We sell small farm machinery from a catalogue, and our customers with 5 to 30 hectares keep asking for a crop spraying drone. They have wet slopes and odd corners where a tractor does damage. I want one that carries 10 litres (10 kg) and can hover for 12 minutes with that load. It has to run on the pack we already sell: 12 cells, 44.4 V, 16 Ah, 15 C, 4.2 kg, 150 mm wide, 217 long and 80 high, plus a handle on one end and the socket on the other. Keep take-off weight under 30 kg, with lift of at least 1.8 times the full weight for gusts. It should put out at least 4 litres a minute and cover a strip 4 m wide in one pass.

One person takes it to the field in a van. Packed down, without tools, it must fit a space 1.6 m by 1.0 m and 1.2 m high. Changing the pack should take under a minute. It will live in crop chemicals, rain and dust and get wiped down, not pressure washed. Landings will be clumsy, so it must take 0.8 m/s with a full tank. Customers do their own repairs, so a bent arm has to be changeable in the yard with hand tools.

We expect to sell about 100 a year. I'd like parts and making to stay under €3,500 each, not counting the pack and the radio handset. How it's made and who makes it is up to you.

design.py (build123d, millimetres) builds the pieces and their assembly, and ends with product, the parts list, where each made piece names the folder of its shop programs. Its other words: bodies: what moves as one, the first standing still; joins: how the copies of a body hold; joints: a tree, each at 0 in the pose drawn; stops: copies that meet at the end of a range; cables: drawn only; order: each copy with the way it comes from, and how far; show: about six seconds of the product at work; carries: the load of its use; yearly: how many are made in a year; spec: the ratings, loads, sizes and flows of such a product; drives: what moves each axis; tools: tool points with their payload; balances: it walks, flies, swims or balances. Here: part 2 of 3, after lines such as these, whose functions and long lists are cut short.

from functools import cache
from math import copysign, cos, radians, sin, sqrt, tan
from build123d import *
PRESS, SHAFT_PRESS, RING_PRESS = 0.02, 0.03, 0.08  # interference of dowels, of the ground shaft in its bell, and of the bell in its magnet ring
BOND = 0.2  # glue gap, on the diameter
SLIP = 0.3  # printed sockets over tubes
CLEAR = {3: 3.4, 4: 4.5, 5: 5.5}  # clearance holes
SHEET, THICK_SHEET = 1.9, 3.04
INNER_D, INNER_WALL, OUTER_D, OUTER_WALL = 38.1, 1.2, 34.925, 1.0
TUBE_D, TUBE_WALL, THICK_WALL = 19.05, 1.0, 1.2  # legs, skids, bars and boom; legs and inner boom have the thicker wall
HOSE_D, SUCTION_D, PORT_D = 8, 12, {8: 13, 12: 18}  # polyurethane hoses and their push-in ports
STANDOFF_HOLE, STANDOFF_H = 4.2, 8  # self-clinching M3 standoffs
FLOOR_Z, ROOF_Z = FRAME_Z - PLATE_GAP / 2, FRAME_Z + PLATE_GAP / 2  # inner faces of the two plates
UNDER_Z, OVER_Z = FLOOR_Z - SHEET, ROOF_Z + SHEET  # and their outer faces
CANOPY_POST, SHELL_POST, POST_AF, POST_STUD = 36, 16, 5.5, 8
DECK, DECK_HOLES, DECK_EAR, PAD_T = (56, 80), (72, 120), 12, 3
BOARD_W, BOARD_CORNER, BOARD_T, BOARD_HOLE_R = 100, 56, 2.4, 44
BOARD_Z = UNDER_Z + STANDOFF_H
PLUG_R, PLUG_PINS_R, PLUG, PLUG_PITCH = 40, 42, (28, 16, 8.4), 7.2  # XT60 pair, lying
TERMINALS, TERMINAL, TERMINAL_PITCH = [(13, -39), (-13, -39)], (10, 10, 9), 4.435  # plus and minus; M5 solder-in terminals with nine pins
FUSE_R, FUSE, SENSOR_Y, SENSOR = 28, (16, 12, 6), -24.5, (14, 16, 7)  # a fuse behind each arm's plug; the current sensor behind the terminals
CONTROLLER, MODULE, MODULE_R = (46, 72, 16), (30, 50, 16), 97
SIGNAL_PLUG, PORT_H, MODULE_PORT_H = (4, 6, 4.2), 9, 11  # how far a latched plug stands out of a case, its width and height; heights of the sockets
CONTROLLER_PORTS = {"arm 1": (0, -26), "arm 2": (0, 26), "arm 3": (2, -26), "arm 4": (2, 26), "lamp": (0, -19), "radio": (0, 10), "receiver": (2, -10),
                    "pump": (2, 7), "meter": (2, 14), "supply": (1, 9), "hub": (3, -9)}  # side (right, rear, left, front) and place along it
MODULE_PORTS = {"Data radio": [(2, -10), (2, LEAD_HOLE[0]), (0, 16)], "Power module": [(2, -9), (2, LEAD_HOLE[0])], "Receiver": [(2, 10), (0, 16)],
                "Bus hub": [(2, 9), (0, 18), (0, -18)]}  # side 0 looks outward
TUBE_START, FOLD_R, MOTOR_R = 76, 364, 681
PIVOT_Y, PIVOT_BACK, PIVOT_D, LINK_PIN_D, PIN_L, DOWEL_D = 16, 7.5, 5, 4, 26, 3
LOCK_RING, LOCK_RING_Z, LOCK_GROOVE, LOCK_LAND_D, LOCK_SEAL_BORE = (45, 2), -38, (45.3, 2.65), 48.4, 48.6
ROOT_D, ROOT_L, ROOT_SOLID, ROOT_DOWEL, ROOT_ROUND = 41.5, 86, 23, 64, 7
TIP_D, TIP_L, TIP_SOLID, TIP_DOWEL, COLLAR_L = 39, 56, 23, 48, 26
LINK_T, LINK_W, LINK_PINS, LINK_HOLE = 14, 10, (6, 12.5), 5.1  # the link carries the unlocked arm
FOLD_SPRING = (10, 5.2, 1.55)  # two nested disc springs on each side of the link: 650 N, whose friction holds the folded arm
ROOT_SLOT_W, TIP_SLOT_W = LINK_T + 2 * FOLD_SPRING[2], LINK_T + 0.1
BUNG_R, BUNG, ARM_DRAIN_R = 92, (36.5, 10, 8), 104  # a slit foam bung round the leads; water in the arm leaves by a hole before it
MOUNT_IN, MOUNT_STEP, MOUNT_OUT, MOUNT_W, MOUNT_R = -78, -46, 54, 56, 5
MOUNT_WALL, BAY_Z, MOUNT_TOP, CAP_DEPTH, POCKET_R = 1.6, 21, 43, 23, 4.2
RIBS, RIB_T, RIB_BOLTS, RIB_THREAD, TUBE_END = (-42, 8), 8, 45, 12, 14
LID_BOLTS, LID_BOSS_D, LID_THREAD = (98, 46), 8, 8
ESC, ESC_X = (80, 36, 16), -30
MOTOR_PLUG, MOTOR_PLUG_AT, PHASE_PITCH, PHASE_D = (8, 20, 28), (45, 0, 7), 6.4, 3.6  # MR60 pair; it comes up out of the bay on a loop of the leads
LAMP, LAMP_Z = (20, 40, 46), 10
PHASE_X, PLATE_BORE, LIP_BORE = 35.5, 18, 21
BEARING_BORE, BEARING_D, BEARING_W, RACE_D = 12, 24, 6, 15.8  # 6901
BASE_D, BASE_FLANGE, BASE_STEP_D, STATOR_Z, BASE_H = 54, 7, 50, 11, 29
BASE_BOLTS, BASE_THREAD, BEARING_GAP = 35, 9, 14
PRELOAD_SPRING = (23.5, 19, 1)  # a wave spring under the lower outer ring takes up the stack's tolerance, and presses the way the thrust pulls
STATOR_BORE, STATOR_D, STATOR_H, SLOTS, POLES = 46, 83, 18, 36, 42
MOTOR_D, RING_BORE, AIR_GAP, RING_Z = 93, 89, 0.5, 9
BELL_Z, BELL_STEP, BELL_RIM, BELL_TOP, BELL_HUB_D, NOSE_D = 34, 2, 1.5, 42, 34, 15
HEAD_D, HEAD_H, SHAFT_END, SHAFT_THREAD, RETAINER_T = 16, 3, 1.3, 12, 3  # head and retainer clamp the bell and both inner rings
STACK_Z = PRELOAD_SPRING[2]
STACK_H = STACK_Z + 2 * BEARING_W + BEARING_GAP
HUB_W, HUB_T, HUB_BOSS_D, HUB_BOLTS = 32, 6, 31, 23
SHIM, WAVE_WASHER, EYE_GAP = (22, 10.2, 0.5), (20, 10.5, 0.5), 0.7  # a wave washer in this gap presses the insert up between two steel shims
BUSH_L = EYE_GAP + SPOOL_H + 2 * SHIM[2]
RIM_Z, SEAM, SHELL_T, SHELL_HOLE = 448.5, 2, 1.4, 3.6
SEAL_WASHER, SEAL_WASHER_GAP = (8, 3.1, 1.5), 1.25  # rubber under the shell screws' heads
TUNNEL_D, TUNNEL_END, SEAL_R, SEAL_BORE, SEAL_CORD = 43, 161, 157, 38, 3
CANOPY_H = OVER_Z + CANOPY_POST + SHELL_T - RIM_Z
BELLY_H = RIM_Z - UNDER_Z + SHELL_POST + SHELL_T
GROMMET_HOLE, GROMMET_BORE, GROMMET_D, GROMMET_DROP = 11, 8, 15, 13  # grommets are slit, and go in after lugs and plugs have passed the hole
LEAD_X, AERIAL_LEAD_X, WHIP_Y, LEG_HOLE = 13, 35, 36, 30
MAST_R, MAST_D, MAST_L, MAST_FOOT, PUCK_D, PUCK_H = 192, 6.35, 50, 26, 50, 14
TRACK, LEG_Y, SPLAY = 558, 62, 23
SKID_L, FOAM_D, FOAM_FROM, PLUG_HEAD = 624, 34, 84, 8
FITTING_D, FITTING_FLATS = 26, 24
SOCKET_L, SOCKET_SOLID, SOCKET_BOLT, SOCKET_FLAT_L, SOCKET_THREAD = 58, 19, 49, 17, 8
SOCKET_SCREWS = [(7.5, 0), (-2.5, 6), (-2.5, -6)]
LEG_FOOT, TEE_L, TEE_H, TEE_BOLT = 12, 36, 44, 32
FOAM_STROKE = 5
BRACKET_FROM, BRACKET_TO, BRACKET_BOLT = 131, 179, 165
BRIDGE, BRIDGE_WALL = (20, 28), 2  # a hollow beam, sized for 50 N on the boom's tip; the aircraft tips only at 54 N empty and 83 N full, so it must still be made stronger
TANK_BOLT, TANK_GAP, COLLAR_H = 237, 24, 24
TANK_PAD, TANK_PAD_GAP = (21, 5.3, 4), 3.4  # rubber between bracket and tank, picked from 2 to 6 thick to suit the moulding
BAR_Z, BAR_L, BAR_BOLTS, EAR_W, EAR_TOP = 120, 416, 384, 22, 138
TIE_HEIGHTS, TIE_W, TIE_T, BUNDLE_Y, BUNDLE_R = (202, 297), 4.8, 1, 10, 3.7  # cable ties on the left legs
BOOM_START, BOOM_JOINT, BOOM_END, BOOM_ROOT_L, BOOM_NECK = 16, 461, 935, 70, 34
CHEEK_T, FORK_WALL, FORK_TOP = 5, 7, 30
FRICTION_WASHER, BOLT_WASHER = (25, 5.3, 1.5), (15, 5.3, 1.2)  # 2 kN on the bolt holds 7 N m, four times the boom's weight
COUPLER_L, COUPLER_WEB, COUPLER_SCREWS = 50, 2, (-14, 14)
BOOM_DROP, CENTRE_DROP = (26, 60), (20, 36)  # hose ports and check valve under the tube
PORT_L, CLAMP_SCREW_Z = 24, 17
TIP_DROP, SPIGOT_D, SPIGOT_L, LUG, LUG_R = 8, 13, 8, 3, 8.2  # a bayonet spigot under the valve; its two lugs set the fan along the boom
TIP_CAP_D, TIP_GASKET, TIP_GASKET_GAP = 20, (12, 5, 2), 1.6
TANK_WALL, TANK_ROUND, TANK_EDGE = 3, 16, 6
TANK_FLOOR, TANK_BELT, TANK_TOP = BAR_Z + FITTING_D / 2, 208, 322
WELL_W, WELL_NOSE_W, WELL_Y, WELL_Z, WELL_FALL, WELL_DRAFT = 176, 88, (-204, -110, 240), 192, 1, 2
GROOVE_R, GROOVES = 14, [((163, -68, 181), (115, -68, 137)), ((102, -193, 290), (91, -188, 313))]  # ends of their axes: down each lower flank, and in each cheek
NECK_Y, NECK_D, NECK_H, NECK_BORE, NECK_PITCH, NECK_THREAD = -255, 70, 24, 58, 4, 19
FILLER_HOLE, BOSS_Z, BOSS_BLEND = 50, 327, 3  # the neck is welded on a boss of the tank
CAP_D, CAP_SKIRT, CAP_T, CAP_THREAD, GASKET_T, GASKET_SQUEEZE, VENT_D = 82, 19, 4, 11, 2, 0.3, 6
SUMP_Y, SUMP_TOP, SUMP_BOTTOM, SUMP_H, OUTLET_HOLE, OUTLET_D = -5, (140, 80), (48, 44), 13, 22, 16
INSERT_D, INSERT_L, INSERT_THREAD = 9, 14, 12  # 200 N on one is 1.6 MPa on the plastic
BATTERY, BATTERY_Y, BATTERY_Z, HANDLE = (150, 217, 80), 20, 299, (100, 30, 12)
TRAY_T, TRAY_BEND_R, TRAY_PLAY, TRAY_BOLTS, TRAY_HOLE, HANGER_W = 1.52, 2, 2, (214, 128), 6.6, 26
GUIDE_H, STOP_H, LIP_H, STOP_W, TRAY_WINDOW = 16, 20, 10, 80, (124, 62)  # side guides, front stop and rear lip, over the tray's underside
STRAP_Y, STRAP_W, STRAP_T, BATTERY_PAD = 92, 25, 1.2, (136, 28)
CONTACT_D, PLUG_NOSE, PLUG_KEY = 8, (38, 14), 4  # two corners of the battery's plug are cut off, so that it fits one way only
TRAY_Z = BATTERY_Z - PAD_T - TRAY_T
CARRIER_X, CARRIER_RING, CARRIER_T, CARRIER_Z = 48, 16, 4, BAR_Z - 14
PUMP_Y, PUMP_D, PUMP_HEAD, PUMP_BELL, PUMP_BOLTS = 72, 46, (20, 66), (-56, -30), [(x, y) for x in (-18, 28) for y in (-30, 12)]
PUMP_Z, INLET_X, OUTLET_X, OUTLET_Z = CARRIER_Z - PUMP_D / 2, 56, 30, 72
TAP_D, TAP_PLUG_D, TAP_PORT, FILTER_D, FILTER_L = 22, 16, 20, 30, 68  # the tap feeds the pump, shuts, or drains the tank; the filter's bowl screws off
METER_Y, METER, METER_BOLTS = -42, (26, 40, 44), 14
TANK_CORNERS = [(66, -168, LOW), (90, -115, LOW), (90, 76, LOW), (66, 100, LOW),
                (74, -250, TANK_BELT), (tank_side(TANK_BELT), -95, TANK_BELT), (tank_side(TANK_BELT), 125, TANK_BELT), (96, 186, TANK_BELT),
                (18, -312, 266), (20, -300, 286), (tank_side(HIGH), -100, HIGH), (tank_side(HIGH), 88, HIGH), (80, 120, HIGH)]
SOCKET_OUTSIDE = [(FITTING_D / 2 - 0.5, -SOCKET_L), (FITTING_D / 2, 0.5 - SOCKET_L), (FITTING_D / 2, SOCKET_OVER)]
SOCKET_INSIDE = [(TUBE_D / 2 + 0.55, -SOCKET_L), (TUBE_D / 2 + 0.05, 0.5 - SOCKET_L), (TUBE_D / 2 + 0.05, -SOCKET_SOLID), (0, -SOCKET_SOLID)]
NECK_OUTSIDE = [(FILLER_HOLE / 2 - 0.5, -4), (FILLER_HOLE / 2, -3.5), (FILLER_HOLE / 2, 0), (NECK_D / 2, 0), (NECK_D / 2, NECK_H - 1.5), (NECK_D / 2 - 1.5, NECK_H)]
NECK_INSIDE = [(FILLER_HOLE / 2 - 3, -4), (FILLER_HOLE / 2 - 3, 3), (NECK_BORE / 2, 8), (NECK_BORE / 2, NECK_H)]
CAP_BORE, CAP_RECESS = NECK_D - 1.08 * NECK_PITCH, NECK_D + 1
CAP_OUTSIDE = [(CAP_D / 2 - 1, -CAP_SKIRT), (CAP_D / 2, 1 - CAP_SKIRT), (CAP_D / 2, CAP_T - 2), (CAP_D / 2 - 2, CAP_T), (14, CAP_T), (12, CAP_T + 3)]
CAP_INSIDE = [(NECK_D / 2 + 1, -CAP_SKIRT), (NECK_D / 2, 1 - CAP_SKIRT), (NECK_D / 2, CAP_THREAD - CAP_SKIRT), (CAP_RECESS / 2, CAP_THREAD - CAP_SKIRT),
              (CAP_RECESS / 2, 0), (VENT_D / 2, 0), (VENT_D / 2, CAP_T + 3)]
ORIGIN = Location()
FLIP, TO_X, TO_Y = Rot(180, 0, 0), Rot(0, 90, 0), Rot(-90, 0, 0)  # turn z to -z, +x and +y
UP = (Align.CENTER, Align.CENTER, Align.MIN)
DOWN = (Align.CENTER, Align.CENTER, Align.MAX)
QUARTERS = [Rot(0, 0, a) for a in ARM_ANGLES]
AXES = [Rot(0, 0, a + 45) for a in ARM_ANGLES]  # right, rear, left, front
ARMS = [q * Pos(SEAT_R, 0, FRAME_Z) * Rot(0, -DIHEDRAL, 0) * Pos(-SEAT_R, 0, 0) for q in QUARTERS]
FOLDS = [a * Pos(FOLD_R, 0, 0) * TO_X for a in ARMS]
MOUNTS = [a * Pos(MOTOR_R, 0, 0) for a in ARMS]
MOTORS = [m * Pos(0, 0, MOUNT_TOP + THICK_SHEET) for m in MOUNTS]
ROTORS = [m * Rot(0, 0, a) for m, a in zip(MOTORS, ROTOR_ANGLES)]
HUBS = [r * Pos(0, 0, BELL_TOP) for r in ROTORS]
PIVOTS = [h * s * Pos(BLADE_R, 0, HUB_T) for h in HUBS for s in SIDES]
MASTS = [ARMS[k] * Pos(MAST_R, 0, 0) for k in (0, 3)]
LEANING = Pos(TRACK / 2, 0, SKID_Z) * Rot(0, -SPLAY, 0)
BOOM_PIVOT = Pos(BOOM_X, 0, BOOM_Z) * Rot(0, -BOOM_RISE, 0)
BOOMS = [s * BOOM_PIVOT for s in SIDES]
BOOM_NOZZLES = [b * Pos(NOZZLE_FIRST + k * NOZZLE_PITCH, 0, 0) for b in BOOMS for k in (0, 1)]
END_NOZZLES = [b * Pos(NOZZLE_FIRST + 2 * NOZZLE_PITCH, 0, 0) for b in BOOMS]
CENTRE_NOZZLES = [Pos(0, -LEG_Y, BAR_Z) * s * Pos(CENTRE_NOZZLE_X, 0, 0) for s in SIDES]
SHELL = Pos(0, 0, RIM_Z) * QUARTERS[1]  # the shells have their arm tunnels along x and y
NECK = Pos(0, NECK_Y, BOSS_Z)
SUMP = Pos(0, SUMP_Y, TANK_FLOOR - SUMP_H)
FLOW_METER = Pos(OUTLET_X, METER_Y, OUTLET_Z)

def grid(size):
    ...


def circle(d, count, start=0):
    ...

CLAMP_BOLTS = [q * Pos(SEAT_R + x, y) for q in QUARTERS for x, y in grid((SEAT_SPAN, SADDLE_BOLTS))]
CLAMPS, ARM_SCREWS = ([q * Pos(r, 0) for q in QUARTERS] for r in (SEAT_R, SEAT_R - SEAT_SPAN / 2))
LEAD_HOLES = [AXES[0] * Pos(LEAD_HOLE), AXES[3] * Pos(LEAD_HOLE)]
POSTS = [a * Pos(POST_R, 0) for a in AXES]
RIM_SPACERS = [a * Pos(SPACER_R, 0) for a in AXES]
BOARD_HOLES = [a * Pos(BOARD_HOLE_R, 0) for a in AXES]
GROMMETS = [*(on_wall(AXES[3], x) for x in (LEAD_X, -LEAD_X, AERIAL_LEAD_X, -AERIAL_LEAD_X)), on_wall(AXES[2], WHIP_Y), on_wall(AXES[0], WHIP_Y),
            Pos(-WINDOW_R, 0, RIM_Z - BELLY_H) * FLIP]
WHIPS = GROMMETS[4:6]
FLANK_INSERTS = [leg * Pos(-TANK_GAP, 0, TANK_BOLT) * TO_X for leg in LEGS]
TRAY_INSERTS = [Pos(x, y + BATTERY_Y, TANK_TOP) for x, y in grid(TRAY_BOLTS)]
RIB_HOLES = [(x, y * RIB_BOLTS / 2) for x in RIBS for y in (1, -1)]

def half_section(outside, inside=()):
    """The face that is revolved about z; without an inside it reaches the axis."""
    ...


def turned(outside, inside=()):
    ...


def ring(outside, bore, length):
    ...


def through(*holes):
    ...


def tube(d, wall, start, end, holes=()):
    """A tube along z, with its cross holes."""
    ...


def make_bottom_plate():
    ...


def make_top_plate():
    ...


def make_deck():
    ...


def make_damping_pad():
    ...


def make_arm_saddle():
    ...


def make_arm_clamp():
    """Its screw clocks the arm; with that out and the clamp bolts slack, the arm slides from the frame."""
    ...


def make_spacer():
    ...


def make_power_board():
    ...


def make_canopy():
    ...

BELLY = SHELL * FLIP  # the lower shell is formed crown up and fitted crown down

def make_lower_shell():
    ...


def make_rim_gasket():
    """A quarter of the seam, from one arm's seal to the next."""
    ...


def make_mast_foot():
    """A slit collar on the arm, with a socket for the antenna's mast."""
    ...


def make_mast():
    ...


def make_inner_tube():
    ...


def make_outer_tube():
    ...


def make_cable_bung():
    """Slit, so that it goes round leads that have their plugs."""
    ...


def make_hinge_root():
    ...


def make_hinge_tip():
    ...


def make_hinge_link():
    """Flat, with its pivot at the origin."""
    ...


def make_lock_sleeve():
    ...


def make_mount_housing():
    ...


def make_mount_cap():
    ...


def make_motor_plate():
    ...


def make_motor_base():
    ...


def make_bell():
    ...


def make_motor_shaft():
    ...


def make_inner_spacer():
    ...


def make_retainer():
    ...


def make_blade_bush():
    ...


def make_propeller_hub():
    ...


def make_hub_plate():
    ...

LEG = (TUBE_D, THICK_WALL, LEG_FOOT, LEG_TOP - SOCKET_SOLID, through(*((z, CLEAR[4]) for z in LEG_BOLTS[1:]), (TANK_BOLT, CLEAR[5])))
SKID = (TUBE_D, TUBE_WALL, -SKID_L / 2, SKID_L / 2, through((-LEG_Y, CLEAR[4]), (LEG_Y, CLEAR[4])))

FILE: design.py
CROSS_BAR = (TUBE_D, TUBE_WALL, -BAR_L / 2, BAR_L / 2, through((-BAR_BOLTS / 2, CLEAR[4]), (BAR_BOLTS / 2, CLEAR[4])))
SKID_FOAM = (FOAM_D, (FOAM_D - TUBE_D) / 2, FOAM_FROM, SKID_L / 2)
SOCKET_TOP = Rot(0, SPLAY, 0)  # the face that lies under the bottom plate


def make_leg():
    return tube(*LEG)


def make_skid():
    return tube(*SKID)


def make_cross_bar():
    return tube(*CROSS_BAR)


def make_skid_sleeve():
    return tube(*SKID_FOAM)


def make_leg_socket():
    with BuildPart() as piece:
        revolve(half_section(SOCKET_OUTSIDE, SOCKET_INSIDE), Axis.Z)
        split(bisect_by=Plane(SOCKET_TOP), keep=Keep.BOTTOM)
        with Locations(*((way * (FITTING_FLATS / 2 + 2), 0, -SOCKET_L) for way in (1, -1))):
            Box(4, FITTING_D, SOCKET_FLAT_L, align=UP, mode=Mode.SUBTRACT)
        with Locations(*(SOCKET_TOP * Pos(x, y) for x, y in SOCKET_SCREWS)):
            Hole(4 / 2, SOCKET_THREAD)
        with Locations(Pos(0, 0, -SOCKET_BOLT) * TO_X):
            Hole(CLEAR[4] / 2)
    return piece.part


def fitting_section():
    """A printed socket's outside: round, with two flats for the cross bolt."""
    with BuildSketch() as section:
        Circle(FITTING_D / 2)
        Rectangle(FITTING_FLATS, FITTING_D + 1, mode=Mode.INTERSECT)
    return section.sketch


def lead_in(d):
    """The cone at a socket's mouth, z pointing out of it."""
    return Solid.make_cone(d / 2, d / 2 + 0.6, 0.6, Plane.XY.offset(-0.6))


def make_skid_tee():
    bore = TUBE_D + SLIP
    with BuildPart() as piece:
        extrude(fitting_section(), TEE_H)
        extrude(TO_Y * fitting_section(), TEE_L / 2, both=True)
        split(bisect_by=Plane(LEANING.inverse() * Pos(0, 0, FOAM_STROKE)))
        with Locations(TO_Y):
            Hole(bore / 2)
        with Locations((0, 0, TEE_H)):
            Hole(bore / 2, TEE_H - LEG_FOOT)
        with Locations(Pos(0, 0, TEE_H), TO_Y * Pos(0, 0, TEE_L / 2), TO_Y * FLIP * Pos(0, 0, TEE_L / 2)):
            add(lead_in(bore), mode=Mode.SUBTRACT)
        with Locations(TO_X, Pos(0, 0, TEE_BOLT) * TO_X):
            Hole(CLEAR[4] / 2)
    return piece.part


def make_tank_bracket():
    bore = TUBE_D + SLIP
    with BuildPart() as piece:
        extrude(fitting_section(), COLLAR_H / 2, both=True)
        with Locations(Pos(-6, 0, 0) * TO_X):
            Cone(8, 10.5, TANK_GAP - TANK_PAD_GAP - 6, align=DOWN)
        Hole(bore / 2)
        with Locations(Pos(0, 0, COLLAR_H / 2), FLIP * Pos(0, 0, COLLAR_H / 2)):
            add(lead_in(bore), mode=Mode.SUBTRACT)
        with Locations(TO_X):
            Hole(CLEAR[5] / 2)
    return piece.part


def make_boom_bracket():
    """Bridges the two legs of a side; carries the boom's fork and the ends of both cross bars. Its origin is the boom's pivot."""
    here = BOOM_PIVOT.inverse()
    legs = here * LEANING
    bore, half, gap = TUBE_D + SLIP, FITTING_D / 2, FITTING_D / 2 + FRICTION_WASHER[2]
    with BuildPart() as piece:
        for y in (-LEG_Y, LEG_Y):
            extrude(legs * Pos(0, y, BRACKET_FROM) * fitting_section(), BRACKET_TO - BRACKET_FROM)
        with BuildSketch(Plane.XZ):
            Polygon((-34, -half - FORK_WALL), (BOOM_NECK, -half - FORK_WALL), (BOOM_NECK, -8), (10, 13), (-8, FORK_TOP), (-half - FORK_WALL, FORK_TOP), (-45, 20), align=None)
        extrude(amount=gap + CHEEK_T, both=True)
        with Locations((-half, 0, -half)):
            Box(60, 2 * gap, 60, align=(Align.MIN, Align.CENTER, Align.MIN), mode=Mode.SUBTRACT)
        with BuildSketch(Plane.XZ):
            Polygon((-half - FORK_WALL, -half), (-half - FORK_WALL, FORK_TOP), (-41, FORK_TOP), (-29, -half), align=None)
        extrude(amount=gap, both=True, mode=Mode.SUBTRACT)
        for inset, mode in ((0, Mode.ADD), (BRIDGE_WALL, Mode.SUBTRACT)):
            with BuildSketch(Plane(legs * Pos(0, 0, (BRACKET_FROM + BRACKET_TO) / 2) * TO_Y)):
                RectangleRounded(BRIDGE[0] - 2 * inset, BRIDGE[1] - 2 * inset, 5 - inset)
            extrude(amount=LEG_Y, both=True, mode=mode)
        with Locations(TO_Y):
            Hole(CLEAR[5] / 2, 25)
        for y in (-LEG_Y, LEG_Y):
            with Locations(here * Pos(BAR_BOLTS / 2 - 10, y, EAR_TOP)):
                Box(BAR_L / 2 - BAR_BOLTS / 2 + 10, EAR_W, EAR_TOP - BAR_Z - 5, align=(Align.MIN, Align.CENTER, Align.MAX))
            with Locations(here * Pos(BAR_L / 2 - 8, y, EAR_TOP + 10)):
                Box(20, EAR_W - 4, 18, align=(Align.MIN, Align.CENTER, Align.MAX))
            with Locations(here * Pos(BAR_L / 2 + 1, y, BAR_Z) * TO_X):
                Cylinder(TUBE_D / 2, 40, align=DOWN, mode=Mode.SUBTRACT)
            with Locations(here * Pos(BAR_BOLTS / 2, y, BAR_Z)):
                Hole(CLEAR[4] / 2, 20)
            with Locations(legs * Pos(0, y, BRACKET_TO)):
                Hole(bore / 2)
                add(lead_in(bore), mode=Mode.SUBTRACT)
            with Locations(legs * Pos(0, y, BRACKET_BOLT) * TO_X):
                Hole(CLEAR[4] / 2, 15)
    return piece.part


# ================================================================ boom
INNER_BOOM = (TUBE_D, THICK_WALL, BOOM_START, BOOM_JOINT - COUPLER_WEB / 2)
OUTER_BOOM = (TUBE_D, TUBE_WALL, BOOM_JOINT + COUPLER_WEB / 2, BOOM_END)


def make_inner_boom():
    return tube(*INNER_BOOM)


def make_outer_boom():
    return tube(*OUTER_BOOM)


def make_boom_root():
    bore, half = TUBE_D + SLIP, FITTING_D / 2
    with BuildPart() as piece:
        with BuildSketch(Plane.XZ):
            Circle(half - 0.5)
            Polygon((0, 0.5 - half), (12, -half), (BOOM_NECK, -half), (BOOM_NECK, half), (12, half), (0, half - 0.5), align=None)
        extrude(amount=half, both=True)
        with Locations(Pos(BOOM_NECK, 0, 0) * TO_X):
            Cone(half - 0.3, half - 1, BOOM_ROOT_L - BOOM_NECK, align=UP)
        with Locations(Pos(BOOM_ROOT_L, 0, 0) * TO_X):
            Hole(bore / 2, BOOM_ROOT_L - BOOM_START)
            add(lead_in(bore), mode=Mode.SUBTRACT)
        with Locations(TO_Y):
            Hole(5.2 / 2)
    return piece.part


def make_boom_coupler():
    """Slit along its top; a bolt clamps each tube."""
    with BuildPart() as piece:
        with Locations(TO_X):
            Cylinder(FITTING_D / 2, COUPLER_L)
        with BuildSketch(Plane.XZ):
            with Locations(*((x, CLAMP_SCREW_Z - 3) for x in COUPLER_SCREWS)):
                RectangleRounded(14, 18, 4)
        extrude(amount=7, both=True)
        with Locations(TO_X * Pos(0, 0, COUPLER_L / 2), TO_X * FLIP * Pos(0, 0, COUPLER_L / 2)):
            Hole(TUBE_D / 2, (COUPLER_L - COUPLER_WEB) / 2)
            add(lead_in(TUBE_D), mode=Mode.SUBTRACT)
        with Locations(TO_X):
            Hole(TUBE_D / 2 - 2)
        Box(COUPLER_L + 2, 2, 30, align=UP, mode=Mode.SUBTRACT)
        with Locations(*(Pos(x, 0, CLAMP_SCREW_Z) * TO_Y for x in COUPLER_SCREWS)):
            Hole(CLEAR[4] / 2)
    return piece.part


# ================================================================ tank
def rounded(corners, radius):
    """The faceted solid round these corners and their mirror images, with all edges rounded."""
    with BuildPart() as body:
        ConvexPolyhedron([(way * x, y, z) for x, y, z in corners for way in (1, -1)], align=None)
        offset(amount=radius)
    return body.part


def tank_well(grow):
    """Its walls have draft, and its floor falls to the rear, so that rain runs out."""
    lean, (front, knee, end), corners = tan(radians(WELL_DRAFT)), WELL_Y, []
    for width, y, ahead in ((WELL_NOSE_W, front + TANK_ROUND, 1), (WELL_W, knee, 0), (WELL_W, end, 0)):
        for z in (WELL_Z + TANK_ROUND - y * tan(radians(WELL_FALL)), TANK_TOP + 40):
            corners.append((width / 2 - TANK_ROUND + (z - TANK_TOP) * lean, y - ahead * (z - TANK_TOP) * lean, z))
    return rounded(corners, TANK_ROUND + grow)


def rod(start, end, radius):
    """A round rod with ball ends."""
    run = Vector(end) - Vector(start)
    with BuildPart() as piece:
        with BuildSketch(Plane.XZ):
            SlotCenterPoint((0, run.length / 2), (0, 0), 2 * radius)
            split(bisect_by=Plane.YZ)
        revolve(axis=Axis.Z)
    return Plane(start, x_dir=run.cross(Vector(0, 1, 0)).normalized() * copysign(1, start[0] * run.Z), z_dir=run).location * piece.part


def tank_body(inset):
    """The tank's solid, `inset` under its skin: a faceted body with rounded edges, well and grooves, a boss for the filler neck and a sump."""
    hollows = [tank_well(inset), *(rod(*((way * x, y, z) for x, y, z in ends), GROOVE_R + inset) for ends in GROOVES for way in (1, -1))]
    with BuildPart() as body:
        add(rounded(TANK_CORNERS, TANK_ROUND - inset))
        for hollow in hollows:
            add(hollow, mode=Mode.SUBTRACT)
            fillet(body.edges(Select.NEW), TANK_EDGE - inset)
        with Locations((0, NECK_Y, BOSS_Z - inset)):
            Cylinder(NECK_D / 2 + 2 - inset, 40, align=DOWN)
        boss = body.faces(Select.LAST).filter_by(GeomType.CYLINDER).sort_by(Axis.Z)[-1]
        fillet([e for e in boss.edges() if e.bounding_box().max.Z < BOSS_Z - inset - 1], BOSS_BLEND + inset)
        chamfer(body.edges().filter_by(GeomType.CIRCLE).filter_by(lambda e: e.is_closed).sort_by(Axis.Z)[-1], 1.5)
        for z, size in ((TANK_FLOOR - SUMP_H, SUMP_BOTTOM), (TANK_FLOOR + 1, SUMP_TOP)):
            with BuildSketch(Plane.XY.offset(z + inset)):
                with Locations((0, SUMP_Y)):
                    RectangleRounded(size[0] - inset / 2, size[1] - inset, 12)
        loft()
    return body.part


def tank_room():
    """The inside, less the bosses that grow over the sockets' pins."""
    body = tank_body(TANK_WALL)
    with BuildPart() as boss:
        Cylinder(INSERT_D / 2 + TANK_WALL, INSERT_L + TANK_WALL, align=DOWN)
        fillet(boss.edges().sort_by(Axis.Z)[0], TANK_WALL)
    with BuildPart() as room:
        add(body)
        with Locations(*FLANK_INSERTS, *TRAY_INSERTS):
            add(boss.part, mode=Mode.SUBTRACT)
    return room.part


def make_tank():
    skin, room = tank_body(0), tank_room()
    with BuildPart() as piece:
        add(skin)
        add(room, mode=Mode.SUBTRACT)
        with Locations(NECK):
            Hole(FILLER_HOLE / 2, 6)
        with Locations(SUMP):
            Hole(OUTLET_HOLE / 2, 6)
        with Locations(*FLANK_INSERTS, *TRAY_INSERTS):
            Hole(INSERT_D / 2, INSERT_L)
    return piece.part


def make_filler_neck():
    return turned(NECK_OUTSIDE, NECK_INSIDE)


def make_filler_cap():
    return turned(CAP_OUTSIDE, CAP_INSIDE)


def make_cap_gasket():
    """It is 0.4 tight in the recess behind the cap's thread, and stays there."""
    return ring(CAP_RECESS + 0.4, NECK_BORE, GASKET_T)


TRAY_INSIDE = (BATTERY[0] + TRAY_PLAY, BATTERY[1] + TRAY_PLAY)
TRAY_L, HANGER_H, HANGER_END = TRAY_INSIDE[1] - 2 * TRAY_BEND_R - 2, TANK_TOP - TRAY_Z, TRAY_BOLTS[0] / 2 + 8


def bent_strip(plane, *corners):
    """The section of a sheet whose middle runs through the corners."""
    with BuildSketch(plane) as section:
        with BuildLine():
            FilletPolyline(*corners, radius=TRAY_BEND_R + TRAY_T / 2)
        trace(line_width=TRAY_T)
    return section.sketch


def tray_windows():
    with BuildSketch() as windows:
        with GridLocations(0, TRAY_WINDOW[1] + 14, 1, 2):
            RectangleRounded(*TRAY_WINDOW, 10)
    return windows.sketch


def make_battery_tray():
    """A channel that hangs in the tank's well. The battery slides in over the rear lip, up to the front stop, and drops behind the lip."""
    middle, (side, end) = TRAY_T / 2, ((size + TRAY_T) / 2 for size in TRAY_INSIDE)
    guides = bent_strip(Plane.XZ, (-side, GUIDE_H), (-side, middle), (side, middle), (side, GUIDE_H))
    hangers = bent_strip(Plane.XZ, (-HANGER_END, HANGER_H + middle), (-side, HANGER_H + middle), (-side, middle), (side, middle), (side, HANGER_H + middle), (HANGER_END, HANGER_H + middle))
    stops = bent_strip(Plane.YZ, (-end, STOP_H), (-end, middle), (end, middle), (end, LIP_H))
    with BuildPart() as piece:
        extrude(guides, TRAY_L / 2, both=True)
        for y in (-TRAY_BOLTS[1] / 2, TRAY_BOLTS[1] / 2):
            extrude(Pos(0, y) * hangers, HANGER_W / 2, both=True)
        extrude(stops, STOP_W / 2, both=True)
        extrude(tray_windows(), TRAY_T, mode=Mode.SUBTRACT)
        with Locations(*grid(TRAY_BOLTS)):
            Hole(TRAY_HOLE / 2)
    return piece.part


def make_battery_pad():
    with BuildPart() as piece:
        with BuildSketch():
            RectangleRounded(*BATTERY_PAD, 4)
        extrude(amount=PAD_T)
    return piece.part


def make_pump_carrier():
    """Four rings on the cross bars, on which the tank's floor rests, and a deck for pump and flow meter under them."""
    front, rear = -LEG_Y - 13, PUMP_Y + 20
    with BuildPart() as piece:
        with BuildSketch(Plane.XY.offset(CARRIER_Z)):
            with Locations((0, (front + rear) / 2)):
                RectangleRounded(2 * CARRIER_X + CARRIER_RING + 2, rear - front, 6)
            with Locations((0, SUMP_Y + 2)):
                RectangleRounded(2 * CARRIER_X - CARRIER_RING, 60, 12, mode=Mode.SUBTRACT)
        extrude(amount=CARRIER_T)
        rings = [Pos(x, y, BAR_Z) for x, y in grid((2 * CARRIER_X, 2 * LEG_Y))]
        with Locations(*rings):
            Box(CARRIER_RING, FITTING_FLATS, FITTING_D)
        fillet([e for e in piece.edges().filter_by(Axis.X) if e.center().Z > TANK_FLOOR - 0.1], 6)
        with Locations(*(Pos(0, y, BAR_Z) * TO_X for y in (-LEG_Y, LEG_Y))):
            Hole((TUBE_D + SLIP) / 2)
        with Locations(*((x, PUMP_Y + y) for x, y in PUMP_BOLTS), *((OUTLET_X + x, METER_Y) for x in (-METER_BOLTS / 2, METER_BOLTS / 2))):
            Hole(CLEAR[4] / 2)
    return piece.part


# ================================================================ bought parts
SCREW_HEADS = {"ISO4762": {3: (5.5, 3, 2.5), 4: (7, 4, 3), 5: (8.5, 5, 4)}, "ISO7380": {3: (5.7, 1.65, 2), 4: (7.6, 2.2, 2.5), 5: (9.5, 2.75, 3)}}
SCREWS = {
    "Clamp bolt": ("ISO4762", 4, 35), "Saddle screw": ("ISO7380", 4, 8),
    "Arm screw": ("ISO7380", 3, 12), "Frame screw": ("ISO7380", 3, 8), "Shell screw": ("ISO7380", 3, 8), "Socket screw": ("ISO7380", 4, 8),
    "Cap bolt": ("ISO4762", 4, 30), "Plate screw": ("ISO7380", 3, 10), "Motor screw": ("ISO7380", 4, 10), "Retainer screw": ("ISO7380", 5, 12),
    "Hub screw": ("ISO4762", 3, 25), "Blade bolt": ("ISO7380", 5, 20), "Leg bolt": ("ISO7380", 4, 30), "Bar bolt": ("ISO7380", 4, 35),
    "Tank bolt": ("ISO4762", 5, 45), "Tray screw": ("ISO7380", 5, 12), "Boom bolt": ("ISO4762", 5, 50), "Collar bolt": ("ISO7380", 4, 20),
    "Nozzle screw": ("ISO7380", 4, 12), "Pump screw": ("ISO7380", 4, 10),
}
DOWELS = {"Pivot pin": (PIVOT_D, PIN_L), "Link pin": (LINK_PIN_D, PIN_L), "Tube pin": (DOWEL_D, 6), "Mount pin": (DOWEL_D, 8)}


@cache
def screw(name):
    standard, d, length = SCREWS[name]
    head_d, head_h, key = SCREW_HEADS[standard][d]
    with BuildPart() as piece:
        with BuildSketch(Plane.XZ):
            with BuildLine():
                under = Polyline((0, head_h), (0, -length), (0.38 * d, -length), (d / 2, 0.12 * d - length), (d / 2, 0), (head_d / 2, 0))
                if standard == "ISO7380":
                    crown = RadiusArc(under @ 1, (0.62 * key, head_h), -0.6 * head_d)
                else:
                    crown = Polyline(under @ 1, (head_d / 2, 0.9 * head_h), (0.45 * head_d, head_h))
                Line(crown @ 1, under @ 0)
            make_face()
        revolve(axis=Axis.Z)
        with BuildSketch(Plane.XY.offset(head_h)):
            RegularPolygon(key / 2, 6, major_radius=False)
        extrude(amount=-0.55 * head_h, mode=Mode.SUBTRACT)
    return piece.part


@cache
def lock_nut(d):
    flats, hexagon, height = {4: (7, 3.2, 5), 5: (8, 4.7, 6.2)}[d]
    with BuildPart() as piece:
        with BuildSketch():
            RegularPolygon(flats / 2, 6, major_radius=False)
        extrude(amount=hexagon)
        with Locations((0, 0, hexagon)):
            Cone(0.47 * flats, 0.4 * flats, height - hexagon, align=UP)
        Hole(d / 2)
    return piece.part


@cache
def dowel(name):
    d, length = DOWELS[name]
    with BuildPart() as piece:
        Cylinder(d / 2, length, align=UP)
        chamfer(piece.edges().filter_by(GeomType.CIRCLE), d / 10)
    return piece.part


def post(length):
    """Hexagon standoff M3, male and female."""
    with BuildPart() as piece:
        with BuildSketch():
            RegularPolygon(POST_AF / 2, 6, major_radius=False)
        extrude(amount=length)
        Cylinder(3 / 2, POST_STUD, align=DOWN)
        with Locations((0, 0, length)):
            Hole(3 / 2, 9)
    return piece.part


def o_ring(bore, cord):
    with BuildPart() as piece:
        Torus((bore + cord) / 2, cord / 2)
    return piece.part


def grommet(hole, bore, flange, wall):
    """Its groove lies from z = 0 down; the bead behind it snaps through the wall."""
    return turned([(hole / 2 - 0.5, -wall - 2), (hole / 2 + 1, -wall), (hole / 2, -wall), (hole / 2, 0), (flange / 2, 0), (flange / 2 - 1, 2)], [(bore / 2, -wall - 2), (bore / 2, 2)])


def make_tank_insert():
    """Its knurls, which stand 0.25 proud and melt their way in, are left off"""
    return turned([(INSERT_D / 2 + PRESS, 0), (INSERT_D / 2 + PRESS, -INSERT_L)], [(2.5, 0), (2.5, -INSERT_THREAD), (0, -INSERT_THREAD)])


def make_tube_plug():
    bore = TUBE_D / 2 - TUBE_WALL
    return turned([(bore - 1, -14), (bore + 0.1, -12), (bore + 0.1, 0), (11, 0), (11, PLUG_HEAD - 3), (8, PLUG_HEAD)], [(bore - 2.5, -14), (bore - 2.5, 2), (0, 2)])


def make_stator():
    with BuildPart() as piece:
        with BuildSketch(Plane.XY.offset(STATOR_Z)):
            Circle(STATOR_D / 2)
            with PolarLocations(STATOR_D / 2 - 6, SLOTS, 180 / SLOTS):
                Rectangle(14, 1.4, mode=Mode.SUBTRACT)
            Circle(STATOR_BORE / 2, mode=Mode.SUBTRACT)
        extrude(amount=STATOR_H)
        with BuildSketch(Plane.XY.offset(STATOR_Z + STATOR_H / 2)):
            with PolarLocations(STATOR_D / 2 - 7.5, SLOTS):
                Rectangle(11, 3.4)
        extrude(amount=STATOR_H / 2 + 3.5, both=True)
    return piece.part


def make_magnet_ring():
    with BuildPart() as piece:
        with BuildSketch(Plane.XY.offset(RING_Z)):
            Circle(MOTOR_D / 2)
            Circle(RING_BORE / 2, mode=Mode.SUBTRACT)
        extrude(amount=BELL_Z + BELL_STEP - RING_Z)
        with BuildSketch(Plane.XY.offset(STATOR_Z)):
            with PolarLocations(STATOR_D / 2 + AIR_GAP, POLES):
                Rectangle(3, 5, align=(Align.MIN, Align.CENTER))
        extrude(amount=STATOR_H)
    return piece.part


def on_case(size, height, side, along):
    """A socket's place on one of a case's four sides, x pointing out of it."""
    return Rot(0, 0, 90 * side) * Pos(size[side % 2] / 2, along, height)


def case(size, fins=0, sockets=()):
    """A cased electronic unit that stands on z = 0, with a keyed plug in each of its sockets."""
    with BuildPart() as plug:
        Box(*SIGNAL_PLUG, align=(Align.MIN, Align.CENTER, Align.CENTER))
        with Locations((0, 0, SIGNAL_PLUG[2] / 2)):
            Box(SIGNAL_PLUG[0] - 1, 2.5, 1.2, align=(Align.MIN, Align.CENTER, Align.MIN))
    with BuildPart() as piece:
        with BuildSketch():
            RectangleRounded(size[0], size[1], 4)
        extrude(amount=size[2])
        chamfer(piece.edges().group_by(Axis.Z)[-1], 1)
        if fins:
            with Locations((0, 0, size[2])):
                with GridLocations(0, (size[1] - 8) / fins, 1, fins):
                    Box(size[0] - 10, 2, 4, mode=Mode.SUBTRACT)
        for socket in sockets:
            with Locations(socket):
                add(plug.part)
    return piece.part


def make_flight_controller():
    return case(CONTROLLER, 0, [on_case(CONTROLLER, PORT_H, *port) for port in CONTROLLER_PORTS.values()])


def module(name, fins=0):
    return case(MODULE, fins, [on_case(MODULE, MODULE_PORT_H, *port) for port in MODULE_PORTS[name]])


def make_motor_plug():
    """Both halves, mated; two cut corners key them."""
    with BuildPart() as piece:
        Box(*MOTOR_PLUG)
        chamfer(piece.edges().filter_by(Axis.Z).group_by(Axis.Y)[-1], 2)
    return piece.part


def make_arm_plug():
    """An XT60 socket with its keyed plug in it."""
    length, width, height = PLUG
    with BuildPart() as piece:
        Box(length, width, height, align=(Align.MIN, Align.CENTER, Align.MIN))
        chamfer(piece.edges().filter_by(Axis.X).group_by(Axis.Y)[-1], 2)
    return piece.part


def make_terminal():
    with BuildPart() as piece:
        Box(*TERMINAL, align=UP)
        chamfer(piece.edges().filter_by(Axis.Z), 1)
    return piece.part


def make_arm_fuse():
    with BuildPart() as piece:
        Box(*FUSE, align=UP)
        chamfer(piece.edges().group_by(Axis.Z)[-1], 0.5)
    return piece.part


def make_current_sensor():
    with BuildPart() as piece:
        Box(*SENSOR, align=UP)
        chamfer(piece.edges().group_by(Axis.Z)[-1], 0.5)
    return piece.part


def make_lamp():
    with BuildPart() as piece:
        Box(*LAMP, align=(Align.MIN, Align.CENTER, Align.CENTER))
        fillet([e for e in piece.edges() if e.center().X > 1], 9)
    return piece.part


def make_satellite_antenna():
    with BuildPart() as piece:
        Cylinder(PUCK_D / 2, PUCK_H, align=UP)
        fillet(piece.edges().filter_by(GeomType.CIRCLE).sort_by(Axis.Z)[-1], 7)
        Cylinder(6, 8, align=DOWN)
        with Locations(Pos(0, 0, -8) * FLIP):
            Hole((MAST_D + BOND) / 2, 8)
    return piece.part


def make_whip_antenna():
    """Its barbed stem snaps through a grommet along -z, the whip stands along -x."""
    with BuildPart() as piece:
        with Locations((0, 0, -SHELL_T - 2)):
            Cylinder(GROMMET_BORE / 2 + 0.1, SHELL_T + 19, align=UP)
            Cone(GROMMET_BORE / 2 - 0.5, GROMMET_BORE / 2 + 0.6, 5 - SHELL_T - 2, align=DOWN)
        with Locations(Pos(6, 0, 16) * TO_X):
            Cone(3, 4.8, 68, align=DOWN)
    return piece.part


def plug_nose(play=0):
    with BuildSketch() as nose:
        Rectangle(PLUG_NOSE[0] + play, PLUG_NOSE[1] + play)
        chamfer(nose.vertices().group_by(Axis.Y)[-1], PLUG_KEY)
    return nose.sketch


def make_battery():
    """Socket in front, handle behind."""
    socket = Pos(0, -BATTERY[1] / 2, BATTERY[2] / 2) * TO_Y * FLIP
    width, reach, thick = HANDLE
    with BuildPart() as piece:
        Box(*BATTERY, align=UP)
        fillet(piece.edges().filter_by(Axis.Y), 5)
        with BuildSketch(Plane.XY.offset(BATTERY[2] / 2)):
            with Locations((0, BATTERY[1] / 2)):
                RectangleRounded(width + 16, 2 * reach + 16, 16)
                RectangleRounded(width, 2 * reach, 8, mode=Mode.SUBTRACT)
        extrude(amount=thick)
        with Locations(socket):
            Box(PLUG_NOSE[0] + 8, PLUG_NOSE[1] + 8, 8, align=UP)
            with GridLocations(2 * LEAD_X, 0, 2, 1):
                Cylinder((CONTACT_D - 2 * PRESS) / 2, 17, align=DOWN, mode=Mode.SUBTRACT)
        extrude(socket * plug_nose(0.4), 8, both=True, mode=Mode.SUBTRACT)
    return piece.part


def make_battery_plug():
    with BuildPart() as piece:
        extrude(plug_nose(), 8, both=True)
        with BuildSketch(Plane.XY.offset(8)):
            RectangleRounded(PLUG_NOSE[0] + 6, PLUG_NOSE[1] + 4, 5)
        extrude(amount=22)
        with GridLocations(2 * LEAD_X, 0, 2, 1):
            Hole((CONTACT_D - 2 * PRESS) / 2)
    return piece.part


def make_plug_contact():
    with BuildPart() as piece:
        with Locations((0, 0, -16)):
            Cylinder(CONTACT_D / 2, 46, align=UP)
        chamfer(piece.edges().sort_by(Axis.Z)[0], 1)
    return piece.part

def make_strap():
    """Round the battery, and round the tray's bent edges."""
    side, foot, top = TRAY_INSIDE[0] / 2 + TRAY_T, TRAY_Z - BATTERY_Z, BATTERY[2]
    with BuildPart() as piece:
        with BuildSketch(Plane.XZ) as section:
            Polygon((-side, foot), (side, foot), (side, foot + GUIDE_H), (BATTERY[0] / 2, top), (-BATTERY[0] / 2, top), (-side, foot + GUIDE_H), align=None)
            fillet(section.vertices().group_by(Axis.Y)[0], TRAY_BEND_R + TRAY_T)
            loop = fillet(section.vertices().group_by(Axis.Y)[-1], 4.5)
            offset(amount=STRAP_T)
            add(loop, mode=Mode.SUBTRACT)
        extrude(amount=STRAP_W / 2, both=True)
        with Locations((side, 0, top / 2)):
            Box(4, STRAP_W + 6, 20, align=(Align.MIN, Align.CENTER, Align.CENTER))
    return piece.part


def make_cable_tie():
    """Round a leg and the leads that lie on its +y side."""
    lean = 36
    with BuildPart() as piece:
        with BuildSketch():
            with BuildLine():
                leg = CenterArc((0, 0), TUBE_D / 2, 180 - lean, 180 + 2 * lean)
                leads = CenterArc((0, BUNDLE_Y), BUNDLE_R, lean, 180 - 2 * lean)
                Line(leg @ 1, leads @ 0)
                Line(leads @ 1, leg @ 0)
            loop = make_face()
            offset(amount=TIE_T)
            add(loop, mode=Mode.SUBTRACT)
        extrude(amount=TIE_W / 2, both=True)
        with Locations((-TUBE_D / 2 - TIE_T / 4, 0, 0)):
            Box(5, 7, TIE_W + 2.4, align=(Align.MAX, Align.CENTER, Align.CENTER))
    return piece.part


def make_vent():
    stem = VENT_D / 2 + 0.3
    return turned([(stem - 1, -4), (stem + 0.7, 0), (stem, 0), (stem, CAP_T + 3), (7, CAP_T + 3), (6, CAP_T + 6)], [(1.2, -4), (1.2, CAP_T + 6)])


def make_outlet():
    """A three-way tap: feed to +x, drain to -x. Its barbed stem squeezes the sump's grommet by a sixth, and ends at the sump's floor."""
    rise = SUMP.position.Z - PUMP_Z
    with BuildPart() as piece:
        Cylinder(OUTLET_D / 2 + 0.5, rise + TANK_WALL + 2, align=UP)
        with Locations((0, 0, rise + TANK_WALL + 2)):
            Cone(OUTLET_D / 2 + 1.2, OUTLET_D / 2 - 0.5, 2.5, align=UP)
        with Locations((0, 0, rise - 2)):
            Cylinder(11, 3, align=DOWN)
        with Locations(TO_X):
            Cylinder(PORT_D[SUCTION_D] / 2, 2 * TAP_PORT)
        with Locations(TO_Y):
            Cylinder(TAP_D / 2, TAP_D + 2)
            Hole(TAP_PLUG_D / 2)
        with Locations(TO_X):
            Hole(SUCTION_D / 3)
        with Locations(Pos(TAP_PORT, 0, 0) * TO_X):
            Hole(SUCTION_D / 2, 8)
        Cylinder(SUCTION_D / 3, 2 * rise, align=UP, mode=Mode.SUBTRACT)
    return piece.part


def make_tap_plug():
    """Bored at a right angle, with a head at one end and the lever at the other."""
    end = TAP_D / 2 + 1.05
    with BuildPart() as piece:
        with Locations(TO_Y):
            Cylinder(TAP_PLUG_D / 2 - 0.03, 2 * end)
        with Locations(TO_Y * FLIP * Pos(0, 0, end)):
            Cylinder(TAP_PLUG_D / 2 + 1.5, 2, align=UP)
        with BuildSketch(Plane.XZ.offset(-end)):
            Circle(TAP_PLUG_D / 2 + 1.5)
            SlotCenterPoint((0, -9), (0, 0), 7)
        extrude(amount=-4)
        with Locations(ORIGIN, TO_X):
            with Locations((0, 0, -SUCTION_D / 3)):
                Cylinder(SUCTION_D / 3, TAP_D, align=UP, mode=Mode.SUBTRACT)
    return piece.part


def make_line_filter():
    """Its stem sticks in the tap, its outlet points to +y, and its ribbed bowl to +x."""
    stem, head = INLET_X - TAP_PORT + 8, FILTER_D / 2 - 1
    with BuildPart() as piece:
        with Locations(TO_X):
            Cylinder(head, 2 * head)
            Cylinder(SUCTION_D / 2 + PRESS, stem, align=DOWN)
        with BuildSketch(Plane.YZ.offset(head)):
            RegularPolygon(FILTER_D / 2, 12)
        extrude(amount=FILTER_L - 2 * head)
        with Locations(TO_Y):
            Cylinder(PORT_D[SUCTION_D] / 2, TAP_PORT, align=UP)
            Cylinder(SUCTION_D / 3, TAP_PORT, align=UP, mode=Mode.SUBTRACT)
        with Locations(Pos(2 - head, 0, 0) * TO_X):
            Cylinder(head - 2, FILTER_L - 4, align=UP, mode=Mode.SUBTRACT)
        with Locations(TO_X):
            Cylinder(SUCTION_D / 3, stem, align=DOWN, mode=Mode.SUBTRACT)
    return piece.part


def make_pump():
    half = PUMP_D / 2
    with BuildPart() as piece:
        with BuildSketch(Plane.YZ.offset(PUMP_HEAD[0])):
            RectangleRounded(PUMP_D, PUMP_D, 9)
        extrude(amount=PUMP_HEAD[1] - PUMP_HEAD[0])
        with Locations(Pos(PUMP_BELL[1] + 1, 0, 0) * TO_X):
            Cylinder(half - 2, PUMP_HEAD[0] - PUMP_BELL[1], align=UP)
            Cylinder(3.03, 30, align=UP, mode=Mode.SUBTRACT)
        with Locations((5, -9, half)):
            Box(58, 54, 9, align=DOWN)
        for x, z, d in ((INLET_X, 0, SUCTION_D), (OUTLET_X, OUTLET_Z - PUMP_Z, HOSE_D)):
            with Locations(Pos(x, 8 - half, z) * TO_Y):
                Cylinder(PORT_D[d] / 2, 20, align=DOWN)
                Cylinder(d / 3, 20, align=DOWN, mode=Mode.SUBTRACT)
        with Locations(*((x, y, half) for x, y in PUMP_BOLTS)):
            Hole(4 / 2, 8)
    return piece.part


def make_pump_rotor():
    with BuildPart() as piece:
        with Locations(Pos(PUMP_BELL[0], 0, 0) * TO_X):
            Cylinder(PUMP_D / 2 - 3, PUMP_BELL[1] - PUMP_BELL[0], align=UP)
            Cylinder(3, PUMP_BELL[1] - PUMP_BELL[0] + 31, align=UP)
            with PolarLocations(12, 6):
                Hole(3.5, 5)
    return piece.part


def make_flow_meter():
    top = CARRIER_Z - OUTLET_Z
    with BuildPart() as piece:
        with Locations((0, 0, top)):
            Box(*METER, align=DOWN)
        fillet(piece.edges().filter_by(Axis.Z), 5)
        with Locations(TO_Y):
            Cylinder(7, METER[1] + 20)
            Hole(2.5)
        with Locations(Pos(0, -METER[1] / 2 - 10, 0) * TO_Y):
            Hole(4, 10)
        with Locations(*((x, 0, top) for x in (-METER_BOLTS / 2, METER_BOLTS / 2))):
            Hole(4 / 2, 8)
    return piece.part


def make_tee():
    """Push-in tee; its stem points to +y."""
    with BuildPart() as piece:
        with Locations(TO_X):
            Cylinder(7, 36)
        with Locations(TO_Y):
            Cylinder(4, 22, align=UP)
            Cylinder(2.5, 22, align=UP, mode=Mode.SUBTRACT)
        with Locations(TO_X):
            Hole(2.5)
    return piece.part


def nozzle(drop, two_ports):
    """Nozzle body with its tube clamp, push-in hose ports and diaphragm check valve; +x is outboard."""
    port_z, valve_z = -drop[0], -drop[1]
    knob = 13 if drop == BOOM_DROP else 10
    with BuildPart() as piece:
        with BuildSketch(Plane.YZ):
            Circle(TUBE_D / 2 + 3)
            with Locations((0, CLAMP_SCREW_Z - 2)):
                RectangleRounded(12, 14, 2)
        extrude(amount=7, both=True)
        with Locations((0, 0, -TUBE_D / 2 - 1)):
            Cylinder(6, drop[1] - TUBE_D / 2, align=DOWN)
        with Locations(Pos(0, 0, port_z) * TO_X):
            Cylinder(PORT_D[HOSE_D] / 2, PORT_L, align=DOWN)
            Cylinder(PORT_D[HOSE_D] / 2, PORT_L if two_ports else 8, align=UP)
        with Locations(Pos(0, 0, valve_z) * TO_X):
            Cylinder(7, 15, align=DOWN)
        with BuildSketch(Plane.YZ.offset(-14)):
            with Locations((0, valve_z)):
                RegularPolygon(knob, 12)
        extrude(amount=-16)
        with Locations((0, 0, valve_z + 8)):
            Cylinder(9, 8 + TIP_DROP, align=DOWN)
        with Locations((0, 0, valve_z - TIP_DROP)):
            Cylinder(SPIGOT_D / 2, SPIGOT_L, align=DOWN)
        with BuildSketch(Plane.XY.offset(valve_z - TIP_DROP - SPIGOT_L + 1)):
            Circle(LUG_R)
            Rectangle(3 * LUG_R, LUG, mode=Mode.INTERSECT)
        extrude(amount=LUG)
        with Locations(TO_X):
            Hole(TUBE_D / 2)
        Box(20, 1.6, 30, align=UP, mode=Mode.SUBTRACT)
        with Locations(Pos(0, 0, CLAMP_SCREW_Z) * TO_Y):
            Hole(4 / 2)
            Cylinder(CLEAR[4] / 2, 10, align=DOWN, mode=Mode.SUBTRACT)
        with Locations(Pos(PORT_L if two_ports else 2, 0, port_z) * TO_X):
            Cylinder(2, 2 * PORT_L + 1, align=DOWN, mode=Mode.SUBTRACT)
        with Locations((0, 0, port_z + 3)):
            Cylinder(2.5, drop[1], align=DOWN, mode=Mode.SUBTRACT)
    return piece.part


def make_spray_tip():
    """Tip and quarter-turn cap in one, from the spigot's end. Each lug enters along y, and is turned over a catch to its stop on x."""
    seat, mouth, bore, track = -TIP_GASKET_GAP, SPIGOT_L - 1, SPIGOT_D / 2 + 0.1, LUG_R + 0.2
    half = LUG / 2 + 0.1
    with BuildPart() as piece:
        revolve(half_section([(4, -9), (TIP_CAP_D / 2 - 1, -4), (TIP_CAP_D / 2, -3), (TIP_CAP_D / 2, mouth)],
                             [(0.5, -9), (0.5, -6.5), (2.5, -4), (2.5, seat), (bore, seat), (bore, mouth)]), Axis.Z)
        with BuildSketch(Plane.XY.offset(0.8)):
            Circle(track)
            with PolarLocations(0, 2):
                with Locations((half, -half)):
                    Rectangle(track, track, align=(Align.MIN, Align.MAX), mode=Mode.SUBTRACT)
            with PolarLocations(LUG_R + 0.6, 2, 17):
                Circle(0.9, mode=Mode.SUBTRACT)
        extrude(amount=LUG + 0.2, mode=Mode.SUBTRACT)
        with BuildSketch(Plane.XY.offset(0.8)):
            Circle(track)
            Rectangle(2 * half, 3 * track, mode=Mode.INTERSECT)
        extrude(amount=mouth, mode=Mode.SUBTRACT)
        with Locations((0, 0, -9)):
            Box(12, 1.2, 4, mode=Mode.SUBTRACT)
    return piece.part


# ================================================================ assembly
def at(piece, places):
    return [place * piece for place in places]


def over(frames, *places):
    """Each place in each frame."""
    return [frame * place for frame in frames for place in places]


def level(z, places, turn=ORIGIN):
    return [Pos(0, 0, z) * place * turn for place in places]


def spots(points, z, turn=ORIGIN):
    return [Pos(x, y, z) * turn for x, y in points]


ROLL = Rot(0, 180, 0)
DECK_Z = ROOF_Z + STANDOFF_H
SHELL_SCREWS = level(RIM_Z - BELLY_H, POSTS, FLIP) + level(RIM_Z + CANOPY_H, POSTS)
MODULES = [a * Pos(MODULE_R, 0, OVER_Z) for a in AXES]
COLLARS = [*(m * Pos(0, 0, -INNER_D / 2 - 8) * TO_Y for m in MASTS), *over(BOOMS, *(Pos(BOOM_JOINT + x, 0, CLAMP_SCREW_Z) * TO_Y for x in COUPLER_SCREWS))]
NOZZLES = BOOM_NOZZLES + END_NOZZLES + CENTRE_NOZZLES
SPIGOTS = [n * Pos(0, 0, -drop[1] - TIP_DROP - SPIGOT_L) for n, drop in zip(NOZZLES, [BOOM_DROP] * 6 + [CENTRE_DROP] * 2)]
BAR_ENDS = [Pos(x, y) for x, y in grid((BAR_BOLTS, 2 * LEG_Y))]
FORK_HALF = FITTING_D / 2 + FRICTION_WASHER[2] + CHEEK_T
BATTERY_SOCKET = Pos(0, BATTERY_Y - BATTERY[1] / 2, BATTERY_Z + BATTERY[2] / 2) * TO_Y * FLIP
TEE = FLOW_METER * Pos(0, -METER[1] / 2 - 22, 0)

if __name__ == "__main__":
    assembly = Compound(children=[
        Pos(0, 0, UNDER_Z) * make_bottom_plate(),  # Bottom plate-1
        Pos(0, 0, ROOF_Z) * make_top_plate(),  # Top plate-1
        *at(grommet(GROMMET_HOLE, GROMMET_BORE, GROMMET_D, SHEET), level(OVER_Z, LEAD_HOLES)),  # Plate grommet
        *at(make_arm_saddle(), level(FLOOR_Z, CLAMPS)),  # Arm saddle
        *at(screw("Saddle screw"), level(UNDER_Z, CLAMP_BOLTS, FLIP)),  # Saddle screw
        *at(make_arm_clamp(), level(ROOF_Z, CLAMPS, ROLL)),  # Arm clamp
        *at(screw("Clamp bolt"), level(OVER_Z, CLAMP_BOLTS)),  # Clamp bolt
        *at(screw("Arm screw"), level(OVER_Z, ARM_SCREWS)),  # Arm screw
        *at(make_spacer(), level(FLOOR_Z, POSTS + RIM_SPACERS)),  # Spacer
        *at(post(SHELL_POST), level(UNDER_Z, POSTS, FLIP)),  # Shell post
        *at(post(CANOPY_POST), level(OVER_Z, POSTS)),  # Canopy post
        *at(ring(STANDOFF_HOLE, 3, STANDOFF_H), level(UNDER_Z, BOARD_HOLES) + spots(grid(DECK_HOLES), ROOF_Z)),  # Standoff
        *at(screw("Frame screw"), level(UNDER_Z, RIM_SPACERS, FLIP) + level(OVER_Z, RIM_SPACERS)),  # Frame screw
        *at(screw("Frame screw"), level(BOARD_Z + BOARD_T, BOARD_HOLES) + spots(grid(DECK_HOLES), DECK_Z + SHEET)),  # Frame screw
        Pos(0, 0, BOARD_Z) * make_power_board(),  # Power board-1
        *at(make_arm_plug(), over(QUARTERS, Pos(PLUG_R, 0, BOARD_Z + BOARD_T))),  # Arm plug
        *at(make_terminal(), spots(TERMINALS, BOARD_Z + BOARD_T)),  # Main terminal
        *at(make_arm_fuse(), over(QUARTERS, Pos(FUSE_R, 0, BOARD_Z + BOARD_T))),  # Arm fuse
        Pos(0, SENSOR_Y, BOARD_Z + BOARD_T) * make_current_sensor(),  # Current sensor-1
        Pos(0, 0, DECK_Z) * make_deck(),  # Deck-1
        Pos(0, 0, DECK_Z + SHEET) * make_damping_pad(),  # Damping pad-1
        Pos(0, 0, DECK_Z + SHEET + PAD_T) * make_flight_controller(),  # Flight controller-1
        MODULES[0] * module("Data radio", 7),  # Data radio-1
        MODULES[1] * module("Power module", 5),  # Power module-1
        MODULES[2] * module("Receiver"),  # Receiver-1
        MODULES[3] * module("Bus hub"),  # Bus hub-1
        SHELL * make_canopy(),  # Canopy-1
        BELLY * make_lower_shell(),  # Lower shell-1
        *at(make_rim_gasket(), level(RIM_Z - SEAM / 2, QUARTERS)),  # Rim gasket
        *at(ring(*SEAL_WASHER), SHELL_SCREWS),  # Sealing washer
        *at(screw("Shell screw"), over(SHELL_SCREWS, Pos(0, 0, SEAL_WASHER_GAP))),  # Shell screw
        *at(grommet(GROMMET_HOLE, GROMMET_BORE, GROMMET_D, SHELL_T), GROMMETS),  # Grommet
        *at(make_whip_antenna(), WHIPS),  # Whip antenna
        *at(o_ring(SEAL_BORE, SEAL_CORD), over(ARMS, Pos(SEAL_R, 0, 0) * TO_X)),  # Arm seal
        *at(make_mast_foot(), MASTS),  # Mast foot
        *at(make_mast(), over(MASTS, Pos(0, 0, MAST_FOOT))),  # Mast
        *at(make_satellite_antenna(), over(MASTS, Pos(0, 0, MAST_FOOT + MAST_L))),  # Satellite antenna
        *at(make_inner_tube(), FOLDS),  # Inner tube
        *at(make_cable_bung(), over(FOLDS, Pos(0, 0, BUNG_R - FOLD_R))),  # Cable bung
        *at(make_hinge_root(), FOLDS),  # Hinge root
        *at(make_hinge_tip(), FOLDS),  # Hinge tip
        *at(make_outer_tube(), FOLDS),  # Outer tube
        *at(make_lock_sleeve(), FOLDS),  # Lock sleeve
        *at(o_ring(*LOCK_RING), over(FOLDS, Pos(0, 0, LOCK_RING_Z))),  # Lock ring
        *at(make_hinge_link(), over(ARMS, Pos(FOLD_R - PIVOT_BACK, PIVOT_Y, -LINK_T / 2))),  # Hinge link
        *at(ring(*FOLD_SPRING), over(ARMS, *(Pos(FOLD_R - PIVOT_BACK, PIVOT_Y, z) for z in (LINK_T / 2, -ROOT_SLOT_W / 2)))),  # Fold spring
        *at(dowel("Pivot pin"), over(FOLDS, Pos(-PIN_L / 2, PIVOT_Y, -PIVOT_BACK) * TO_X)),  # Pivot pin
        *at(dowel("Link pin"), over(FOLDS, *(Pos(-PIN_L / 2, PIVOT_Y, z) * TO_X for z in LINK_PINS))),  # Link pin
        *at(dowel("Tube pin"), over(FOLDS, Pos(0.1 - ROOT_D / 2, 0, -ROOT_DOWEL) * TO_X, Pos(0.1 - TIP_D / 2, 0, TIP_DOWEL) * TO_X)),  # Tube pin
        *at(make_mount_housing(), MOUNTS),  # Mount housing
        *at(make_mount_cap(), MOUNTS),  # Mount cap
        *at(dowel("Mount pin"), over(MOUNTS, Pos(RIBS[0], 0, -CAP_DEPTH))),  # Mount pin
        *at(screw("Cap bolt"), over(MOUNTS, *spots(RIB_HOLES, -CAP_DEPTH, FLIP))),  # Cap bolt
        *at(case(ESC, 6), over(MOUNTS, Pos(ESC_X, 0, BAY_Z))),  # Speed controller
        *at(make_motor_plug(), over(MOUNTS, Pos(MOTOR_PLUG_AT))),  # Motor plug
        MOUNTS[0] * Pos(MOUNT_OUT, 0, LAMP_Z) * make_lamp(),  # Status lamp-1
        *at(make_motor_plate(), over(MOUNTS, Pos(0, 0, MOUNT_TOP))),  # Motor plate
        *at(grommet(GROMMET_HOLE, GROMMET_BORE, GROMMET_D, THICK_SHEET), over(MOUNTS, Pos(PHASE_X, 0, MOUNT_TOP) * FLIP)),  # Motor grommet
        *at(screw("Plate screw"), over(MOTORS, *spots(grid(LID_BOLTS), 0))),  # Plate screw
        *at(screw("Motor screw"), over(MOTORS, *spots(circle(BASE_BOLTS, 4, 45), -THICK_SHEET, FLIP))),  # Motor screw
        *at(make_motor_base(), MOTORS),  # Motor base
        *at(make_stator(), MOTORS),  # Stator
        *at(ring(BEARING_D, RACE_D + 0.4, BEARING_W), over(MOTORS, Pos(0, 0, STACK_Z), Pos(0, 0, STACK_H - BEARING_W))),  # Bearing outer ring
        *at(ring(RACE_D, BEARING_BORE, BEARING_W), over(MOTORS, Pos(0, 0, STACK_Z), Pos(0, 0, STACK_H - BEARING_W))),  # Bearing inner ring
        *at(ring(*PRELOAD_SPRING), MOTORS),  # Preload spring
        *at(make_inner_spacer(), over(MOTORS, Pos(0, 0, STACK_Z + BEARING_W))),  # Inner spacer
        *at(make_motor_shaft(), ROTORS),  # Motor shaft
        *at(make_bell(), ROTORS),  # Bell
        *at(make_magnet_ring(), ROTORS),  # Magnet ring
        *at(make_retainer(), over(ROTORS, Pos(0, 0, STACK_Z) * FLIP)),  # Retainer
        *at(screw("Retainer screw"), over(ROTORS, Pos(0, 0, STACK_Z - RETAINER_T) * FLIP)),  # Retainer screw
        *at(make_propeller_hub(), HUBS),  # Propeller hub
        *at(make_hub_plate(), over(HUBS, Pos(0, 0, HUB_T + BUSH_L))),  # Hub plate
        *at(screw("Hub screw"), over(HUBS, *spots(circle(HUB_BOLTS, 4, 45), HUB_T + BUSH_L + THICK_SHEET))),  # Hub screw
        *at(make_blade_bush(), PIVOTS),  # Blade bush
        *at(ring(*WAVE_WASHER), PIVOTS),  # Blade spring
        *at(ring(*SHIM), over(PIVOTS, Pos(0, 0, EYE_GAP), Pos(0, 0, BUSH_L - SHIM[2]))),  # Blade shim
        *at(screw("Blade bolt"), over(PIVOTS, Pos(0, 0, BUSH_L + THICK_SHEET))),  # Blade bolt
